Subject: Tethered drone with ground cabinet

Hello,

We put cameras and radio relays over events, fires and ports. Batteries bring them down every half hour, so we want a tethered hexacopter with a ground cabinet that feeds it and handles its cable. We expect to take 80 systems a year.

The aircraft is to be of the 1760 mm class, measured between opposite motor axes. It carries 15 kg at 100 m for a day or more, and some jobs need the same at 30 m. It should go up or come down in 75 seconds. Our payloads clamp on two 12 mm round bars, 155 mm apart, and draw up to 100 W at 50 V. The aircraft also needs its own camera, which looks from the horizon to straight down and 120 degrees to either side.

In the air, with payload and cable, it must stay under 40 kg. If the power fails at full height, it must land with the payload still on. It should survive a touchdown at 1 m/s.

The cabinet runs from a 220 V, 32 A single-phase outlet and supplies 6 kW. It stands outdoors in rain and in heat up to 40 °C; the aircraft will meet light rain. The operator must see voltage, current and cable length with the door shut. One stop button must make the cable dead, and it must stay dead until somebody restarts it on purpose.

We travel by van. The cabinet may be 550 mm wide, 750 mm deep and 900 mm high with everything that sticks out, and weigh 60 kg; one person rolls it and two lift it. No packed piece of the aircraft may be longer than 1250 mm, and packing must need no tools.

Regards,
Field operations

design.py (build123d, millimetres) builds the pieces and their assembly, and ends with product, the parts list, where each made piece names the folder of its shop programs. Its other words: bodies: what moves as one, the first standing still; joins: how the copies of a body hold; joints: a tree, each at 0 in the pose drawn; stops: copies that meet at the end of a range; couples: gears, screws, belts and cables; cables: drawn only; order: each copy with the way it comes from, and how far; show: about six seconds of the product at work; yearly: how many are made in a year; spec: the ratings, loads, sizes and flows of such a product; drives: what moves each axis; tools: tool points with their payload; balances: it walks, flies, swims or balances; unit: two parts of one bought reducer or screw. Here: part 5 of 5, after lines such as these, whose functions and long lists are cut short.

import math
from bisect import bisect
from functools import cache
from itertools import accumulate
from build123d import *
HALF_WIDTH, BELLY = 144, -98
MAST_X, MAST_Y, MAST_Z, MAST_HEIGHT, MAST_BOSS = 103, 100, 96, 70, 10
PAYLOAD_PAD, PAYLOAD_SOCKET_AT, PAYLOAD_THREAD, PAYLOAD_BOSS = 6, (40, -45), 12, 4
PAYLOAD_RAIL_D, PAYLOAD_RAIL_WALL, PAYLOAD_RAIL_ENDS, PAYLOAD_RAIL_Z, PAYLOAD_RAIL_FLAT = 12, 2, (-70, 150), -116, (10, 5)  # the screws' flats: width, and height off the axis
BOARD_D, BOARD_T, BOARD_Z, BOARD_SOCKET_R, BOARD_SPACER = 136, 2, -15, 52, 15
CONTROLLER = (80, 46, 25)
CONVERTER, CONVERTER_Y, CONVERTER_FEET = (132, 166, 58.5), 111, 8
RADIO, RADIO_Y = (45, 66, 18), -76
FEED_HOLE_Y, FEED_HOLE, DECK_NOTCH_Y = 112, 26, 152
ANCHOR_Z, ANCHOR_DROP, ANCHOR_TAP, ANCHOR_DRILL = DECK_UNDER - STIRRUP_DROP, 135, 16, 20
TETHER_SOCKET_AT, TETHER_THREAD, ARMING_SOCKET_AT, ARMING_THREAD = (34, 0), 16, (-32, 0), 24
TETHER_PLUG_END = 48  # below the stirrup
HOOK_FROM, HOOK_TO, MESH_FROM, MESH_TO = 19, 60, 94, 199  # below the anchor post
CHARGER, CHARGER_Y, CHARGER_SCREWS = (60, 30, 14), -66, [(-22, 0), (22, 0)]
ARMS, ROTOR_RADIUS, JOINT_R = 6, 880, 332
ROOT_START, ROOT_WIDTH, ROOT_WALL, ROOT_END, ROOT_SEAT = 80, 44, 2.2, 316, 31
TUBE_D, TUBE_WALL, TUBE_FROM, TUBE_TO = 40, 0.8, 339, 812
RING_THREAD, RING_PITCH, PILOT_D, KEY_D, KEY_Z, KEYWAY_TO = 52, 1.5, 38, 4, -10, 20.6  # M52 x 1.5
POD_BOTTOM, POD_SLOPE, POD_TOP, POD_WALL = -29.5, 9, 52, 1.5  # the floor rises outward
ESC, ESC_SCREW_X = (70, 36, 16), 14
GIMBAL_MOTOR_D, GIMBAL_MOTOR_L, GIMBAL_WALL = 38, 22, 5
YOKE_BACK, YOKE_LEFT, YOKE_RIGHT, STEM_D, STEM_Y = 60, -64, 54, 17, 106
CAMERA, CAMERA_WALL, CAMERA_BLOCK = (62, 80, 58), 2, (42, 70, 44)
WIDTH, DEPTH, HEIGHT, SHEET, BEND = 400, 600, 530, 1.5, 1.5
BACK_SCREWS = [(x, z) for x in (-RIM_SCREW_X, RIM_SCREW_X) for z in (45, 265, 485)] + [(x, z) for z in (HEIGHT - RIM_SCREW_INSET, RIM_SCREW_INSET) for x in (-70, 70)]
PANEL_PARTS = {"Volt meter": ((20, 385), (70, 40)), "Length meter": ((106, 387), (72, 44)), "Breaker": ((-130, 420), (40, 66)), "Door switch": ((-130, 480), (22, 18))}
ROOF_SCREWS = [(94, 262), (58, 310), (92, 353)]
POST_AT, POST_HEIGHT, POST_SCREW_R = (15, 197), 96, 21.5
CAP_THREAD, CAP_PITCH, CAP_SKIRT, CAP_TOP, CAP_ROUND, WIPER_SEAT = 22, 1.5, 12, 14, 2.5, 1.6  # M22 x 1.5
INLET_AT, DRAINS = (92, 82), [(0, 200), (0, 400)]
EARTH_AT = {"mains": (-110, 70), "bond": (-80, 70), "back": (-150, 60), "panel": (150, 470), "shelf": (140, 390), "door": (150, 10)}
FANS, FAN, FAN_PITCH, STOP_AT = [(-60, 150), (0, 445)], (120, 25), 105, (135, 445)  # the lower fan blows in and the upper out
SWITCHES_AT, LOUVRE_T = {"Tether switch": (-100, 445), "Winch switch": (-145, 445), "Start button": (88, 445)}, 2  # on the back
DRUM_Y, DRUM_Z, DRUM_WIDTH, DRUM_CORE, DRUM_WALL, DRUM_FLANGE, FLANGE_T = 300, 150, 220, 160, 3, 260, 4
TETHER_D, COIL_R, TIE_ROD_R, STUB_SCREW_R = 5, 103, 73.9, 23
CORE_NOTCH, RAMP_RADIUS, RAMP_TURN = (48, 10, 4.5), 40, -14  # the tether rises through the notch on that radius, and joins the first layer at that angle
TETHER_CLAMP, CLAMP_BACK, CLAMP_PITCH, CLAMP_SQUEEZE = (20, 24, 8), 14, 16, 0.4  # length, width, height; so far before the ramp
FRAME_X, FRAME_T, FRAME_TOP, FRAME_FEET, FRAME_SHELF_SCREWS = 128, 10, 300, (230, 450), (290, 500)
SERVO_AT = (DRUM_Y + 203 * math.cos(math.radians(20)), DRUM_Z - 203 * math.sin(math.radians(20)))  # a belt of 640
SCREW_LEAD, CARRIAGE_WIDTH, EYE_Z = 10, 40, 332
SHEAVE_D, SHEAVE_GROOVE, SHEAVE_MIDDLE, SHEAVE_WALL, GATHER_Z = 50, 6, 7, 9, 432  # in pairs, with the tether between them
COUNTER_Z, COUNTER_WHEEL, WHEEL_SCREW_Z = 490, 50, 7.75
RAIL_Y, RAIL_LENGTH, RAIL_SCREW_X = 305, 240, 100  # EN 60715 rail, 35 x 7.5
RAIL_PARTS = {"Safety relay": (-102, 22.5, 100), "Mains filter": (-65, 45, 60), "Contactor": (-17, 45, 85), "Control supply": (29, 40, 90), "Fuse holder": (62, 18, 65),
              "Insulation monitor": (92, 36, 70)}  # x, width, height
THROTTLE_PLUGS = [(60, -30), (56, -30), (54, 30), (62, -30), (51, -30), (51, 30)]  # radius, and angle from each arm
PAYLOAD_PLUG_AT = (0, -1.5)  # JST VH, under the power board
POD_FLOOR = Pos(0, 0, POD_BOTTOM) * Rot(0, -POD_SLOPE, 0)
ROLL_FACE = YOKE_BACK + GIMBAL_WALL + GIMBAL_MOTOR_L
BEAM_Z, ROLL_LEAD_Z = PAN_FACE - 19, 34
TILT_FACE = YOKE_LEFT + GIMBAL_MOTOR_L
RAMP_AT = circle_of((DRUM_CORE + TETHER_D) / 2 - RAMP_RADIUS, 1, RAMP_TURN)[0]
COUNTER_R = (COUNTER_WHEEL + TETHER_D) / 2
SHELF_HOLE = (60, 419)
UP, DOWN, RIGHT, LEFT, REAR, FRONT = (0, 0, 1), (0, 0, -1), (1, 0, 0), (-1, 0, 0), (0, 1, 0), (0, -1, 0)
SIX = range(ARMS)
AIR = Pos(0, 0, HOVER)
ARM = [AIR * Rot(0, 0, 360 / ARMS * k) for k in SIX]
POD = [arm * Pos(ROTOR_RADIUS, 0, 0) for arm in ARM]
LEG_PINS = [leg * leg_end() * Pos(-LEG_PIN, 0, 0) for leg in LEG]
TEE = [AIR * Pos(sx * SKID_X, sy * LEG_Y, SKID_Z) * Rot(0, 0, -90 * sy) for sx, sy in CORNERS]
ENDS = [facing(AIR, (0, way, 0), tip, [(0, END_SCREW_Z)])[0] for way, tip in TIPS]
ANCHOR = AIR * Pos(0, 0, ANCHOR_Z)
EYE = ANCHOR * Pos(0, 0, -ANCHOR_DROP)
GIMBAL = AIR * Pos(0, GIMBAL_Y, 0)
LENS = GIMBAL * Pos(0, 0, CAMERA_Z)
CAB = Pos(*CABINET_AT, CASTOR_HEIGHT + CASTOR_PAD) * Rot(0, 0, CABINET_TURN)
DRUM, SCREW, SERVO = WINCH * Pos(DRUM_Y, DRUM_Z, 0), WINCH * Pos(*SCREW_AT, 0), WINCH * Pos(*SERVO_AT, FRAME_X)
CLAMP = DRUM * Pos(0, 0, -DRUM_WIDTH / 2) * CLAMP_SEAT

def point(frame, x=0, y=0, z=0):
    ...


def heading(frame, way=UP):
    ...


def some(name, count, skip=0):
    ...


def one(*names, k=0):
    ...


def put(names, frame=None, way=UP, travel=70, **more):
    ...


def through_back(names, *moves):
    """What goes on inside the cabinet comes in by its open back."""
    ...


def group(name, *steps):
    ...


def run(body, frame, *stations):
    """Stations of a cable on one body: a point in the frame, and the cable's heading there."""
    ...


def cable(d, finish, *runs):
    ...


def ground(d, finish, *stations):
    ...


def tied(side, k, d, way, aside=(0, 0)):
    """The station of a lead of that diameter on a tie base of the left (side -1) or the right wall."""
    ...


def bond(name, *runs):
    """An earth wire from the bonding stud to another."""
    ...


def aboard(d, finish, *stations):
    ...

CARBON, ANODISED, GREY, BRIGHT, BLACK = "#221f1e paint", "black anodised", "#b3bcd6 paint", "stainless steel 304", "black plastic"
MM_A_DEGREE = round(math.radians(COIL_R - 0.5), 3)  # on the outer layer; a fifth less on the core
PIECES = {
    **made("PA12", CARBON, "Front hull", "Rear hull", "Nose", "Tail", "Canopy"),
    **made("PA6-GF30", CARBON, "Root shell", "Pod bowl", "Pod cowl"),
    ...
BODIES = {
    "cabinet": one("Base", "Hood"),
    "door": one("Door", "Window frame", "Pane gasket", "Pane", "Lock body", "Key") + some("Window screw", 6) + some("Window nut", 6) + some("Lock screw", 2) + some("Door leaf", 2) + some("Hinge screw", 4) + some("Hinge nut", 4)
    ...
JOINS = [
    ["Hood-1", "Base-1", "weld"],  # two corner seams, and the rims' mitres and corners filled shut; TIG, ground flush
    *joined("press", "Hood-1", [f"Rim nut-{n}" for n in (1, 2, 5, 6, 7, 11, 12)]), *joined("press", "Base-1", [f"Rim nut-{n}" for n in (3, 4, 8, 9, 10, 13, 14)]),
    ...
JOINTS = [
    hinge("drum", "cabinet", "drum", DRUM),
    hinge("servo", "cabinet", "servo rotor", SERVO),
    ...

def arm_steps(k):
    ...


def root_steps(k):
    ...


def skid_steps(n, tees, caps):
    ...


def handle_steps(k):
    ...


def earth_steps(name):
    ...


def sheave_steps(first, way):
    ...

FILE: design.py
def winch_bearing(name, n):
    return put([f"{name} bearing outer-{n}", f"{name} bearing inner-{n}"], CAB, RIGHT if n == 1 else LEFT)


CABINET_ORDER = [
    put("Base-1"), put(some("Rim nut", 2, 2), CAB, REAR, 20), put(some("Rim nut", 3, 7) + some("Rim nut", 2, 12), CAB, FRONT, 20), put(some("Hinge nut", 4, 4), CAB, LEFT, 20), put(some("Earth stud", 2), CAB, DOWN, 20), put(some("Castor pad", 4), CAB, DOWN, 20),
    group("hood", put("Hood-1"), put(some("Rim nut", 2), CAB, REAR, 20), put(some("Rim nut", 3, 4) + some("Rim nut", 2, 10), CAB, FRONT, 20), put(some("Handle beam", 2), CAB, DOWN, 560)),
    put("@hood", CAB), through_back(some("Earth nut", 2), (0, 0, 40)),
    *[put(one("Castor fork", "Castor wheel", k=k), CAB, DOWN, 30) for k in range(4)], *[through_back(some("Castor nut", 2, first), (0, 0, 40), (inward, 0, 0)) for first, inward in ((0, 40), (2, -40))],
    *handle_steps(0), *handle_steps(1),
    group("trolley", put("Trolley handle-1"), put("Trolley grip-1", along="Trolley handle-1"), put(["Trolley collar-2", "Trolley collar-4"], CAB, DOWN, 260), put(["Trolley collar-1", "Trolley collar-3"], CAB, DOWN),
          put(some("Tube plug", 2), CAB, DOWN)),
    put("@trolley", CAB, RIGHT), put(some("Trolley bolt", 4), CAB, RIGHT), through_back(some("Trolley nut", 4), (-40, 0, 0), (0, 0, -15)),
    group("guide", put("Guide block-1"), put(some("Guide insert", 3), CAB), put(one("Encoder case", "Encoder shaft"), CAB, REAR), put(some("Encoder screw", 3), CAB, FRONT, 14), put("Measuring wheel-1", CAB, FRONT),
          put("Wheel screw-1", CAB, LEFT), *sheave_steps(2, FRONT)),
    put("@guide", path=[heading(CAB, (0, 0, -40)), heading(CAB, (0, -280, 0))]), put("Exit post-1", CAB), put(some("Post screw", 3), CAB), put("Wiper-1", CAB), put("Post cap-1", CAB),
    through_back(some("Cable mount", 3), (0, 0, -40)), put(some("Roof screw", 3), CAB), through_back(some("Tie base", 2), (40, 0, 0)), through_back(some("Tie base", 4, 2), (-40, 0, 0)),
    put("Mains inlet-1", CAB, LEFT), put("Inlet nut-1", CAB, RIGHT, 30),
    group("panel", put("Meter panel-1"), *earth_steps("panel")), put("@panel", CAB, FRONT), put(some("Panel screw", 4), CAB, FRONT), put(one(*PANEL_PARTS), CAB, FRONT), put("Door gasket-1", CAB, FRONT),
    group("door", put("Door-1"), put(some("Hinge nut", 4), CAB, LEFT, 20), *earth_steps("door"), put("Window frame-1", CAB, FRONT), put("Pane gasket-1", CAB, REAR), put("Pane-1", CAB, REAR),
          put(some("Window screw", 6), CAB, FRONT), put(some("Window nut", 6), CAB, REAR),
          put(one("Lock body", "Lock lever", "Key"), CAB, FRONT), put(some("Lock screw", 2), CAB, REAR),
          *[put(one("Body leaf", "Door leaf", k=k), CAB, RIGHT) for k in range(2)], put(some("Hinge screw", 4), CAB, RIGHT)),
    put("@door", CAB, FRONT), put(some("Hinge screw", 4, 4), CAB, RIGHT), put("Lock cam-1", CAB, REAR, 10), put("Cam screw-1", CAB, REAR, 15),
    group("drive end", put("Drum flange-1"), put("Drive stub-1", CAB, RIGHT), put(some("Stub screw", 4), CAB, LEFT)),
    group("ring end", put("Drum flange-2"), put("Ring stub-1", CAB, LEFT), put(some("Stub screw", 4, 4), CAB, RIGHT), put("Tether clamp-1", CAB, RIGHT), put(some("Clamp screw", 2), CAB, LEFT)),
    group("drum", put("Drum core-1"), put("Coil sensor-1", CAB, LEFT, 130), put("Core bush-1", CAB, LEFT, 20), put("@drive end", CAB, RIGHT), put("@ring end", CAB, LEFT), put(some("Tie rod", 3), CAB, RIGHT, 260), put(some("Drum nut", 3), CAB, RIGHT), put(some("Drum nut", 3, 3), CAB, LEFT),
          put("Tether coil-1", in_place="wound"), winch_bearing("Drum", 1), winch_bearing("Drum", 2)),
    group("level wind", put(one("Reversing screw", "Pawl nut")), put("Carriage-1", CAB, LEFT, 170), put("Carriage screw-1", SCREW, LEFT), put("Tie bar-1", CAB, LEFT, 170),
          *sheave_steps(0, REAR), winch_bearing("Screw", 1), winch_bearing("Screw", 2)),
    group("supply", put("Shelf-1"), *earth_steps("shelf"), put("Grommet-1", CAB), put(some("Control standoff", 4), CAB, DOWN), put("Control board-1", CAB), put(some("Control screw", 4), CAB), put(one("Tether supply", "Servo drive"), CAB), put(some("Unit screw", 6), CAB, DOWN),
          put("Rail-1", CAB), put(some("Rail screw", 2), CAB), put(some("Rail nut", 2), CAB, DOWN), *[put(name, CAB, RIGHT, RAIL_LENGTH) for name in one(*RAIL_PARTS)]),
    group("winch", put("Ring frame-1"), put(one("Drum spring", "Screw spring"), CAB, RIGHT), put("@drum", CAB, RIGHT), put("@level wind", CAB, RIGHT), put(some("Tie bar", 2, 1), CAB, RIGHT), put(some("Tie bar screw", 3, 3), CAB, LEFT), put("Drive frame-1", CAB, RIGHT),
          put(some("Tie bar screw", 3), CAB, RIGHT), put(some("Frame pin", 2), CAB, DOWN), put(one("Servo case", "Servo shaft"), CAB, LEFT, 40), put(some("Servo screw", 4), CAB, RIGHT),
          put(one("Drum pulley", "Servo pulley", "Screw pulley"), CAB, RIGHT), put("Wind pulley-1", CAB, RIGHT), put(some("Set screw", 3) + one("Servo set screw"), CAB),
          # The drive belt is slipped on with the servo slid in; the wind belt, which runs light on fixed centres, slides onto the plain pulley last
          put("Drive belt-1", in_place="threaded"), put("Wind belt-1", in_place="threaded"), put(one("Slip ring case", "Slip ring rotor"), CAB, LEFT), put("Tab screw-1", CAB, LEFT), put("Slip ring screw-1", CAB),
          put("@supply", CAB), put(some("Shelf screw", 4), CAB)),
    put("@winch", path=[heading(CAB, (0, 0, 26)), heading(CAB, (0, 540, 0))]), put(some("Frame screw", 4), CAB, DOWN, 20),
    group("back", put("Back-1"), *earth_steps("back"), put(some("Fan", 2), CAB, FRONT), put(some("Louvre", 2), CAB, REAR), put(some("Fan screw", 8), CAB, REAR),
          put(one("Stop button", *SWITCHES_AT), CAB, REAR), put(["Stop nut-1", *some("Switch nut", 3)], CAB, FRONT)),
    put("Back gasket-1", CAB, REAR), put("@back", CAB, REAR), put(some("Back screw", len(BACK_SCREWS)), CAB, REAR),
]

AIRCRAFT_ORDER = [
    put("Lower deck-1"), put(some("Deck nut", 8), AIR), put(some("Board standoff", 4), AIR, DOWN), put(some("Payload post", 4), AIR, DOWN), put(some("Post top screw", 4), AIR),
    put("Deck grommet-1", AIR), put("Radio-1", AIR, DOWN), put(some("Radio screw", 2), AIR),
    group("board", put("Power board-1"), put(some("Loom socket", 6) + some("Feed socket", 2), AIR)), put("@board", AIR), put(some("Board spacer", 4), AIR),
    put("Controller shelf-1", AIR), put(some("Controller screw", 4), AIR), put("Flight controller-1", AIR),
    *[step for k in SIX for step in root_steps(k)], put(some("Leg block", 4), AIR),
    group("upper deck", put("Upper deck-1"), put(some("Deck nut", 4, 8), AIR, DOWN)), put("@upper deck", AIR), put(some("Root bolt", 24), AIR), put(some("Root nut", 24), AIR, DOWN),
    put(some("Leg socket", 4), AIR, DOWN), put(some("Socket screw", 16), AIR, UP, 100),
    group("anchor", put("Stirrup-1"), put(one("Tether socket", "Arming socket"), AIR, DOWN), put(one("Tether nut", "Arming nut"), AIR), put("Anchor post-1", AIR, DOWN), put("Anchor screw-1", AIR),
          put(one("Tether eye", "Grip hook", "Tether grip"), AIR, DOWN)),
    put("@anchor", AIR, DOWN), put(some("Stirrup screw", 4), AIR, DOWN),
    put("Converter-1", AIR, DOWN), put(some("Converter screw", 4), AIR, DOWN),
    group("hull", put("Rear hull-1"), put("Front hull-1", AIR, FRONT), put(some("Canopy insert", 2), AIR, RIGHT), put(some("Canopy insert", 2, 2), AIR, LEFT), put(some("Mount insert", 4), AIR, DOWN),
          put("End insert-1", ENDS[0]), put("End insert-2", ENDS[1]), put("Payload socket-1", AIR, DOWN), put("Payload nut-1", AIR)),
    put("@hull", AIR, DOWN, 450), put(some("Payload rail", 2), AIR, DOWN), put(some("Hull screw", 4), AIR, DOWN),
    *[step for k in range(4) for step in (put(f"Leg-{k + 1}", LEG_PINS[k], LEFT, 66), put(f"Leg screw-{k + 1}", LEG_PINS[k]))],
    *skid_steps(1, (1, 4), (1, 3)), *skid_steps(2, (2, 3), (2, 4)),
    *[step for k in range(4) for step in (put(f"Tee screw-{k + 1}", TEE[k], REAR), put(f"Tee nut-{k + 1}", TEE[k], FRONT))],
    group("tray", put("Battery tray-1"), put("Pack charger-1", AIR), put(some("Charger screw", 2), AIR, DOWN)),
    put("@tray", AIR), put(some("Tray screw", 4), AIR), put("Backup battery-1", AIR), put(some("Battery strap", 2), in_place="tied"),
    group("damped plate", put("Floating plate-1"), put(one("Gimbal stator", "Gimbal rotor"), AIR, DOWN), put(some("Pan stator screw", 3), AIR), put("Gimbal controller-1", AIR),
          put(some("Damper", 4), AIR, DOWN), put("Fixed plate-1", AIR, DOWN)),
    put(some("Mount spacer", 4), AIR, DOWN), put("@damped plate", AIR, DOWN), put(some("Mount screw", 4), AIR, DOWN), put("Pan arm-1", AIR, DOWN), put(some("Gimbal rotor screw", 3), AIR, DOWN, 20),
    group("camera", put("Camera case-1"), put("Lens window-1", AIR, FRONT), put(one("Gimbal stator", "Gimbal rotor", k=2), AIR, LEFT), put(some("Gimbal rotor screw", 3, 6), AIR, RIGHT, 80),
          put("Camera block-1", AIR, RIGHT), put(some("Camera screw", 2), AIR, DOWN), put("Camera lid-1", AIR, RIGHT), put(some("Lid screw", 4), AIR, RIGHT)),
    group("yoke", put("Yoke-1"), put(one("Gimbal stator", "Gimbal rotor", k=1), AIR, REAR), put(some("Gimbal rotor screw", 3, 3), AIR, FRONT), put("@camera", AIR, FRONT, 90), put(some("Gimbal stator screw", 3, 3), AIR, LEFT),
          put(one("Tilt bearing outer", "Tilt bearing inner"), AIR, RIGHT), put("Tilt pin-1", AIR, RIGHT)),
    put("@yoke", AIR, FRONT), put(some("Gimbal stator screw", 3), AIR, REAR, 20),
    put(one("Nose", "Tail"), AIR, UP, 120), put("End screw-1", ENDS[0]), put("End screw-2", ENDS[1]),
    group("canopy", put("Canopy-1"), put(some("Mast", 2), AIR), put(some("Mast nut", 2), AIR, DOWN), put(some("Antenna", 2), AIR)),
    put("@canopy", AIR, UP, 120), put(some("Canopy screw", 2), AIR, RIGHT), put(some("Canopy screw", 2, 2), AIR, LEFT),
    *[step for k in SIX for step in arm_steps(k)],
    put(one("Tether plug", "Arming plug"), AIR, DOWN, 30),
]

# Rails and what hangs on them
# Mains, 220 V 32 A: inlet, breaker, filter; from there the contactor and the tether supply (29 A), the control supply, and the servo drive, which feeds the winch servo and its brake and reads its encoder.
#   The earth ends on its own stud; a second stud bonds door, meter panel, back and shelf.
# Control, 24 V 2.5 A, from the control supply: safety relay, insulation monitor, control board, fans, length encoder and counter, winch switch, brake, and the contactor's coil.
#   Stop button, door switch and insulation monitor lie in the safety relay's two channels. It feeds that coil, and the drive's safe torque off and brake output, so each cuts the tether and brakes the drum;
#   the aircraft then lands on its battery. Nothing restarts until the start button is pressed, with the contactor's mirror contact shut.
#   The key switch lies in the coil's lead alone, so that the tether is plugged, unplugged and wound in dead.
#   The control board sets the servo's torque over RS-485, with the winch's friction allowed for, and reads back torque, faults and the drum's absolute turns; it stops paying out with five turns left.
#   It reads the coil sensor through the slip ring: from 110 C it sounds its buzzer, so that the pilot climbs or lands, and at 120 C it opens the contactor.
#   Two-pole plugs on the control board: JST XH for supply and fans, JST PH for the coil sensor, JST VH for the contactor, Micro-Fit 3.0 for the safety relay.
# Tether, 375 V 15 A, unearthed and watched by the insulation monitor: supply with its overload trip, fuse, meter, slip ring, hollow stub, clamp, coil, sheaves, exit post, the grip on the eye, a slack loop, plug, socket, converter.
#   With 15 kg at 100 m, 35 kg hang on the rotors; with the winch's 15 N that is 4.5 kW on the bus, 13.7 A in a tether of 2.4 Ohm, and 5.2 kW from the supply.
# Bus, 50 V 97 A from the converter, which holds its input to 15 A; beyond that it sags, and the 12S pack joins through the changeover transistors, to 200 A in all for seconds.
#   It feeds the power board, six looms of 45 A peak with throttle lead, arm plugs, speed controllers and stators (sensorless, no brakes), the pack charger, and the payload socket (3 A).
#   Neither converter nor pack can take current back, so the speed controllers let the rotors coast and never brake them into the bus.
#   The pack's lead runs through the arming plug under the belly: with that out and the key switch off the aircraft is dead, and the pack keeps its charge.
#   On the tether the charger holds the pack at 49.2 V, under the bus. The flight controller reads bus volts, feed current and pack volts, and neither arms nor stays up on a low pack.
# 12 V 3 A from the power board: radio, and the gimbal controller with its three motors, their encoders and the camera. 5 V 3 A: flight controller and, through it, both satellite receivers.
#   Two-pole plugs on the power board: JST XH for 12 V, JST VH for the payload's 50 V, JST PH for the throttles.
# Data, by radio to the pilot's own ground station: a serial lead from radio to flight controller (commands, telemetry), one from flight controller to gimbal controller (aim, zoom),
#   and Ethernet from the camera through the motors' slip rings and the gimbal controller to the radio (video).
TETHER_SAG = [(160, -380, 1390), (180, -320, 1700), (160, -270, 1960), (60, -220, 2100), (-170, -170, 2150), (-420, -120, 2190), (-520, -80, 2340), (-480, -50, 2520), (-330, -20, 2800), (-130, 0, 3030)]
SAG_WAYS = [(0, 1, 6), (0, 1, 6), (-1, 1, 4), (-3, 1, 1.3), (-5, 1, 0.6), (-5, 1, 2), (0, 1, 5), (2, 0.5, 5), (3, 0.4, 5), (5, 0, 5)]
SAG = list(zip(TETHER_SAG, SAG_WAYS))
CABLES = [
    cable(TETHER_D, "black", run("cabinet", CAB, ((0, POST_AT[1], DRUM_Z + 30), UP)), run("carriage", CAB, ((0, POST_AT[1], EYE_Z - 12), UP), ((0, POST_AT[1], EYE_Z + 12), UP)),
          run("cabinet", CAB, ((0, POST_AT[1], GATHER_Z), UP), ((*POST_AT, COUNTER_Z), UP), ((*POST_AT, HEIGHT - 4), UP), ((*POST_AT, HEIGHT + POST_HEIGHT + CAP_TOP), UP)),
          run("cabinet", Pos(), *SAG[:5]), run("airframe", Pos(), *SAG[5:]),
          run("airframe", EYE, ((0, 0, -MESH_TO), UP), ((0, 0, -MESH_FROM), UP), ((9, 22, -58), (0, 1, 1.3)), ((8, 48, 0), UP), ((26, 18, 52), (0.5, -1, 1.2))),
          run("airframe", ANCHOR, ((*TETHER_SOCKET_AT, -TETHER_PLUG_END), UP))),
    aboard(5, "orange", ((*TETHER_SOCKET_AT, ANCHOR_Z + 16), UP), ((TETHER_SOCKET_AT[0], CONVERTER_Y - CONVERTER[1] / 2, -48), REAR)),
    aboard(10, "red", ((0, FEED_HOLE_Y, -35), UP), ((0, 75, -6), FRONT)),
    # the pack to the arming socket, and on to the power board; the charger's lead; the payload socket's
    aboard(9, "red", ((-12, -45, 60), FRONT), ((-14, -98, 58), FRONT), ((-21, -137, 18), DOWN), ((-25, -134, -20), DOWN), ((-38, -98, -52), REAR), ((-39, -32, -44), REAR), ((-39, 0, ANCHOR_Z + 16), DOWN)),
    aboard(9, "red", ((-29, 0, ANCHOR_Z + 16), UP), ((-29, -32, -46), FRONT), ((-22, -105, -66), FRONT), ((-10, -140, -36), UP), ((-2, -108, -6), REAR), ((0, -75, -6), REAR)),
    aboard(3, "red", ((22, CHARGER_Y - CHARGER[1] / 2, 43), FRONT), ((23, -132, 15), DOWN), ((26, -131, -28), DOWN), ((29, -100, -51), REAR), ((12, -34, -53), (-1, 2, 0)), ((0, -10, -30), UP), ((0, -10, BOARD_Z), UP)),
    aboard(3, "red", ((*PAYLOAD_SOCKET_AT, BELLY + 16), UP), ((20, -20, -60), (-1, 1, 0.5)), ((*PAYLOAD_PLUG_AT, -34), UP), ((*PAYLOAD_PLUG_AT, BOARD_Z), UP)),
    # data: radio to flight controller, flight controller to gimbal controller, and the video from there to the radio
    aboard(3, "grey", ((16, RADIO_Y - RADIO[1] / 2, -36), FRONT), ((18, -126, -18), UP), ((17, -100, 12), REAR), ((14, -CONTROLLER[1] / 2, 14), REAR)),
    aboard(3, "grey", ((6, -CONTROLLER[1] / 2, 16), FRONT), ((8, -105, 16), FRONT), ((10, -134, -15), DOWN), ((4.5, -122, -100), DOWN), ((4.5, -122, -116), DOWN), ((8, -171, -131), FRONT)),
    aboard(3.5, "grey", ((-8, -171, -131), REAR), ((-4.5, -122, -116), UP), ((-4.5, -122, -100), UP), ((1, -125, -57), UP), ((3, RADIO_Y - RADIO[1] / 2, -38), REAR)),
    *[cable(6, "black", run("airframe", arm, ((74, 0, -9), RIGHT), ((200, 0, 0), RIGHT), ((JOINT_R - 33, 0, 0), RIGHT))) for arm in ARM],
    *[cable(2, "white", run("airframe", arm * Rot(0, 0, turn), ((r, 0, BOARD_Z + BOARD_T + 1), UP)), run("airframe", arm, ((ROOT_START + 4, 0, 8), RIGHT), ((JOINT_R - 33, 0, 8), RIGHT)))
      for arm, (r, turn) in zip(ARM, THROTTLE_PLUGS)],
    *[cable(6, "black", run(f"arm {k + 1}", ARM[k], ((JOINT_R + KEY_Z + 2, 0, 0), RIGHT), ((TUBE_TO, 0, -11), RIGHT)), run(f"arm {k + 1}", POD[k] * POD_FLOOR, ((-ESC[0] / 2, 0, 13), (2, 0, -1)))) for k in SIX],
    *[cable(5, "blue", run(f"arm {k + 1}", POD[k] * POD_FLOOR, ((32, 0, POD_WALL + ESC[2]), UP)), run(f"arm {k + 1}", POD[k], ((40, 0, 40), UP), ((40, 0, 58.5), UP))) for k in SIX],
    aboard(4, "white", ((-40, -17, 14), LEFT), ((-55, -28, -2), DOWN), ((-55, -28, -13), DOWN)),
    *[aboard(3, "grey", ((way * 40, 8, 14), (way, 0, 0)), ((way * 58, 8, 20), (way, 0, 1)), ((way * 78, 12, 33), (way, 0.5, 0.4)), ((way * 97, 50, 48), (way, 3, 1)), ((way * MAST_X, MAST_Y, 74), UP), ((way * MAST_X, MAST_Y, MAST_Z + MAST_HEIGHT + 9), UP)) for way in (1, -1)],
    aboard(3, "grey", ((10, -43, -37), REAR), ((10, -10, -24), UP), ((10, -10, -15), UP)),
    aboard(4, "grey", ((-10, -10, -15), DOWN), ((-10, -10, -36), DOWN), ((-8, -40, -58), FRONT), ((0, -122, -100), DOWN), ((0, -122, -116), DOWN), ((0, -171, -131), FRONT)),
    cable(2.5, "black", run("airframe", GIMBAL, ((0, -21, -134), REAR), ((0, -9, -134), REAR), ((0, 0, -143), DOWN)),
          run("pan arm", LENS, ((0, 0, BEAM_Z + 13), DOWN), ((0, 13, BEAM_Z), REAR), ((0, STEM_Y - 13, BEAM_Z), REAR), ((0, STEM_Y, BEAM_Z - 13), DOWN), ((0, STEM_Y, 13), DOWN), ((0, STEM_Y - 13, 0), FRONT)),
          run("yoke", LENS, ((0, YOKE_BACK + 3, 0), FRONT), ((-10, 53, 0), LEFT), ((-32, 53, 0), LEFT), ((-58, 28, 0), FRONT), ((-58, 19, 0), FRONT))),
    cable(2, "black", run("airframe", GIMBAL, ((0, -55, -134), FRONT), ((0, -68, -141.5), DOWN), ((0, -55, -149), REAR), ((0, -GIMBAL_MOTOR_D / 2, -147), REAR))),

    cable(2, "black", run("airframe", GIMBAL, ((2.4, -21, -134), REAR), ((2.4, -9, -134), REAR), ((2.4, 0, -143), DOWN)),
          run("pan arm", LENS, ((2.4, 0, BEAM_Z + 13), DOWN), ((2.4, 13, BEAM_Z), REAR), ((2.4, STEM_Y - 13, BEAM_Z), REAR), ((2.4, STEM_Y, BEAM_Z - 13), DOWN), ((2.4, STEM_Y + 1, ROLL_LEAD_Z + 8), DOWN),
              ((0, STEM_Y - 6, ROLL_LEAD_Z), FRONT), ((0, STEM_Y - 11, ROLL_LEAD_Z), FRONT), ((0, ROLL_FACE - 6, GIMBAL_MOTOR_D / 2), DOWN))),
    cable(2.5, "black", run("camera", LENS, ((TILT_FACE, 0, 0), RIGHT), ((-CAMERA_BLOCK[0] / 2, 0, 0), RIGHT))),

    ground(11, "black", ((-178, *INLET_AT), RIGHT), ((-150, 92, 112), UP), ((-155, 100, 365), UP), ((-130, 60.5, 405), FRONT)),
    ground(4, "green", ((-178, 92, 72), RIGHT), ((-135, 80, 50), (1, 0, -1)), ((*EARTH_AT["mains"], 12), DOWN)),
    bond("door", run("cabinet", CAB, ((-30, 50, 45), RIGHT), ((60, 60, 60), (1, 0, 1)), ((122, 45, 150), RIGHT)), run("door", CAB, ((*EARTH_AT["door"], 50), DOWN))),  # a slack loop lets the door open flat
    bond("panel", run("cabinet", CAB, ((0, 62, 62), RIGHT), *[tied(1, k, 3, UP, (-2, 0)) for k in (0, 1)], ((165, 62, 430), UP))),
    bond("shelf", run("cabinet", CAB, ((20, 76, 48), RIGHT), *[tied(1, k, 3, UP, (2, 0)) for k in (0, 1)], tied(1, 2, 3, REAR, (0, -4)), tied(1, 3, 3, REAR), ((165, 390, 345), LEFT))),
    bond("back", run("cabinet", CAB, ((-150, 150, 42), REAR), ((-155, 480, 42), REAR))),
    ground(10, "black", ((-130, 60.5, 436), REAR), ((-85, 235, 420), REAR), ((-76, 276, 344), DOWN)),
    ground(4, "brown", ((-54, 334, 344), UP), ((-54, 334, 372), UP), ((-41, 334, 385), RIGHT), ((-28, 334, 372), DOWN), ((-28, 334, 369), DOWN)),
    ground(4, "blue", ((-63, 334, 344), UP), ((-63, 334, 372), UP), ((-40, 334, 395), RIGHT), ((-17, 334, 372), DOWN), ((-17, 334, 369), DOWN)),
    ground(4, "brown", ((-54, 276, 344), UP), ((-18, 270, 405), RIGHT), ((19, 276, 374), DOWN)),
    ground(4, "blue", ((-63, 276, 344), UP), ((-18, 268, 413), RIGHT), ((28, 276, 374), DOWN)),
    ground(10, "black", ((-28, 276, 369), UP), ((-34, 330, 462), (0, 3, 1)), ((-42, 410, 472), REAR), ((-45, 450, 430), DOWN)),
    ground(5, "black", ((-76, 334, 344), UP), ((-60, 345, 440), (1, 0, 2)), ((0, 362, 485), (1, 1, 0)), ((20, 385, 452), DOWN)),
    ground(5, "orange", ((95, 450, 430), UP), ((90, 385, 485), FRONT), ((66, 334, 420), DOWN), ((66, 334, 349), DOWN)),
    # the tether's current passes the meter's shunt on its way from the fuse to the slip ring
    ground(5, "orange", ((57, 276, 349), UP), ((85, 250, 400), (3, -1, 1)), tied(1, 2, 5, FRONT, (0, 1)), ((110, 110, 415), (-3, -1, -0.5)), ((30, 60.5, 385), FRONT)),
    ground(5, "orange", ((10, 60.5, 385), REAR), ((-80, 115, 402), (-3, 1, 0.4)), tied(-1, 0, 5, REAR), tied(-1, 1, 5, DOWN), ((-160, DRUM_Y - 14, DRUM_Z + 18), DOWN)),
    cable(5, "black", run("drum", DRUM, ((0, 0, -121), UP), ((0, 0, -105), UP), ((-16, 9, -81), (-3, 4, 2)), ((-19, 45, -91), (1, 1, -1))),
          run("drum", CLAMP, *[((way * TETHER_CLAMP[0] / 2, 0, (TETHER_D - CLAMP_SQUEEZE) / 2), RIGHT) for way in (-1, 1)]),
          *[run("drum", DRUM * Pos(*RAMP_AT, 0) * Rot(0, 0, RAMP_TURN + turn), ((RAMP_RADIUS, 0, (TETHER_D - DRUM_WIDTH) / 2 + 0.3), FRONT)) for turn in (75, 45, 0)]),
    # the coil sensor to the slip ring, and on to the control board; the brake's lead
    cable(2, "white", run("drum", DRUM, ((0, 74, -10), DOWN), ((3.6, 30, -55), (0, -1, -1)), ((3.6, 0, -105), DOWN), ((3.6, 0, -121), DOWN))),
    ground(3, "white", ((-160, DRUM_Y + 14, DRUM_Z + 17), UP), ((-166, 350, 320), UP), ((-135, 378, 350), RIGHT), ((-110, 385, 313.6), DOWN)),
    ground(3, "red", ((52, 385, 452), UP), ((54, 404, 466), REAR), ((55.8, SHELF_HOLE[1], 450), DOWN), ((55.8, SHELF_HOLE[1], 290), DOWN), ((20, SERVO_AT[0], SERVO_AT[1] + 30), DOWN)),
    ground(5, "orange", ((62, 385, 452), UP), ((62, 402.5, 470), REAR), ((62, SHELF_HOLE[1], 452), DOWN), ((62, SHELF_HOLE[1], 290), DOWN), ((54, SERVO_AT[0], SERVO_AT[1] + 40), DOWN)),
    ground(3, "red", ((19, 334, 374), UP), ((-12, 350, 400), LEFT), ((-42, 358, 313.6), DOWN)),
    ground(3, "red", ((-56, 358, 313.6), UP), ((-85, 425, 442), REAR), ((-104, 558, 445), REAR)),
    ground(3, "red", ((-96, 558, 445), FRONT), ((-62, 400, 450), FRONT), ((-25, 345, 412), (1, -1, -1)), ((-6, 334, 369), DOWN)),
    # the safety relay: its supply, door switch, stop button, start button, insulation monitor and mirror contact; its outputs to the drive and the control board
    ground(3, "red", ((39, 276, 374), UP), ((-30, 258, 425), LEFT), ((-96, 276, 384), DOWN)),
    ground(3, "yellow", ((-130, 60.5, 480), REAR), ((-112, 240, 445), REAR), ((-108, 276, 384), DOWN)),
    ground(3, "yellow", ((STOP_AT[0], 558, STOP_AT[1]), FRONT), ((60, 500, 484), LEFT), ((-95, 420, 484), (-1, -2, 0)), ((-108, 334, 384), DOWN)),
    ground(3, "yellow", ((88, 558, 445), FRONT), ((40, 505, 474), LEFT), ((-85, 420, 474), (-1, -2, 0)), ((-105, 334, 384), DOWN)),
    ground(3, "yellow", ((101, 276, 354), UP), ((60, 262, 436), LEFT), ((-70, 262, 436), LEFT), ((-105, 276, 384), DOWN)),
    ground(3, "yellow", ((-6, 276, 369), UP), ((-50, 282, 418), LEFT), ((-99, 276, 384), DOWN)),
    ground(3, "yellow", ((-96, 334, 384), UP), ((-70, 362, 425), (2, 1, 0)), ((-10, 375, 430), RIGHT)),
    ground(3, "yellow", ((-99, 334, 384), UP), ((-88, 372, 400), REAR), ((-56, 410, 313.6), DOWN)),
    # the insulation monitor: the line, the earth and its supply
    ground(3, "orange", ((66, 276, 349), UP), ((75, 272, 372), RIGHT), ((83, 276, 354), DOWN)),
    ground(3, "green", ((101, 334, 354), UP), ((122, 362, 372), (1, 1, 0)), ((*EARTH_AT["shelf"], FRAME_TOP + 12), DOWN)),
    ground(3, "red", ((39, 334, 374), UP), ((60, 342, 398), RIGHT), ((83, 334, 354), DOWN)),
    ground(3, "grey", ((-33, 385, 313.6), UP), ((-10, 385, 345), RIGHT)),
    ground(4, "grey", ((POST_AT[0] - COUNTER_R, 247, COUNTER_Z), REAR), ((30, 268, 508), RIGHT), ((*ROOF_SCREWS[0], 514), RIGHT), ((112, 288, 512), REAR), ((*ROOF_SCREWS[1], 514), LEFT),
           ((-40, 345, 490), (-2, 1, -1)), ((-70, 358, 400), DOWN), ((-70, 358, 313.6), DOWN)),
    ground(3, "grey", ((106, 60.5, 387), REAR), ((120, 240, 450), REAR), ((*ROOF_SCREWS[2], 514), (-1, 1, 0)), ((0, 350, 500), LEFT), ((-84, 358, 380), DOWN), ((-84, 358, 313.6), DOWN)),
    ground(3, "grey", ((-145, 558, 445), FRONT), ((-138, 420, 420), FRONT), ((-98, 358, 313.6), DOWN)),
    ground(3, "red", ((-60, 585, 440), LEFT), ((-75, 560, 438), FRONT), ((-76, 435, 437), FRONT), ((-76, 410, 400), DOWN), ((-76, 410, 313.6), DOWN)),
    ground(3, "red", ((-90, 585, 210), UP), ((-80, 585, 400), UP), ((-82, 550, 436), FRONT), ((-94, 435, 436), FRONT), ((-94, 410, 400), DOWN), ((-94, 410, 313.6), DOWN)),
    {**ground(1.2, "grey", ((POST_AT[0] - 15, POST_AT[1], HEIGHT + 104), LEFT), ((POST_AT[0] - 52, POST_AT[1], HEIGHT + 68), DOWN), ((POST_AT[0] - 24, POST_AT[1], HEIGHT + 6), (1, 0, -1))), "finish": BRIGHT},  # the cap's lanyard
]


def scene(turns, seconds, drum, **moves):
    wheels = {name: round(drum * COIL_R / COUNTER_R) for name in ("counter", *(f"sheave {k + 1}" for k in range(4)))}
    return {"move": {**{f"rotor {k + 1}": 360 * turns for k in SIX}, "drum": drum, **wheels, **moves}, "seconds": seconds, "steady": True}


product = {
    "name": "Tethered hexacopter with winch cabinet",
    "yearly": 80,
    "balances": True,
    "pieces": PIECES,
    "bodies": BODIES,
    "joins": JOINS,
    "joints": JOINTS,
    "stops": [
        *[{"joint": "level wind", "at": way * (FRAME_X - CARRIAGE_WIDTH / 2), "between": ["Carriage-1", frame]} for way, frame in ((1, "Drive frame-1"), (-1, "Ring frame-1"))],
        *[{"joint": "latch", "at": at, "between": ["Lock lever-1", "Lock body-1"]} for at in (0, 90)],
        *[{"joint": f"handle {n}", "at": at, "between": [f"Handle grip-{n}", "Hood-1"]} for n in (1, 2) for at in (0, 180)],
    ],
    "couples": [
        {"follows": "servo", "drive": "drum", "between": ["Servo pulley-1", "Drum pulley-1"], "belt": "Drive belt-1"},
        {"follows": "reversing screw", "drive": "drum", "between": ["Screw pulley-1", "Wind pulley-1"], "belt": "Wind belt-1"},
        {"follows": "level wind", "drive": "reversing screw", "ratio": -SCREW_LEAD / 360, "between": ["Pawl nut-1", "Reversing screw-1"], "unit": True},
        {"follows": "tether", "drive": "drum", "ratio": MM_A_DEGREE, "drum": "Tether coil-1"},
    ],
    "drives": [
        *[{"joint": f"rotor {k + 1}", "by": one("Stator", "Magnet ring", k=k), "rated": 2.5, "peak": 4, "speed": 21600} for k in SIX],
        *[{"joint": name, "by": one("Gimbal stator", "Gimbal rotor", k=k), "rated": 0.12, "peak": 0.25, "speed": 90} for k, name in enumerate(("pan", "roll", "tilt"))],
        {"joint": "drum", "by": one("Servo case", "Servo shaft"), "rated": 5, "peak": 15, "speed": 1440, "brake": True},
    ],
    # The payload hangs between the two rails, behind the anchor post.
    "tools": [{"on": "Camera block-1", "at": point(LENS), "payload_kg": 0}, {"on": "Payload rail-1", "at": point(AIR, 0, 60, PAYLOAD_RAIL_Z), "payload_kg": 15}],
    "cables": CABLES,
    "order": [*CABINET_ORDER, group("aircraft", *AIRCRAFT_ORDER), put("@aircraft", AIR)],
    "show": [scene(3, 1.5, drum=-300, tilt=-50), scene(6, 1.5, drum=-420, pan=100, tilt=-90, roll=25), scene(9, 2, drum=240, pan=-100, tilt=-30, roll=-25), scene(12, 1.5, drum=0, pan=0, tilt=0, roll=0)],
    "spec": {
        "grams": 60000,
        "volts": 220, "watts": 6000,
        "loads": [{"on": "Motor base-1", "newtons": 95, "way": UP}, {"on": "Tether eye-1", "newtons": 500, "way": DOWN},
                  {"on": "Payload post-1", "newtons": 74, "way": DOWN}, {"on": "Eye post-1", "newtons": 250, "way": UP}],
    },
}
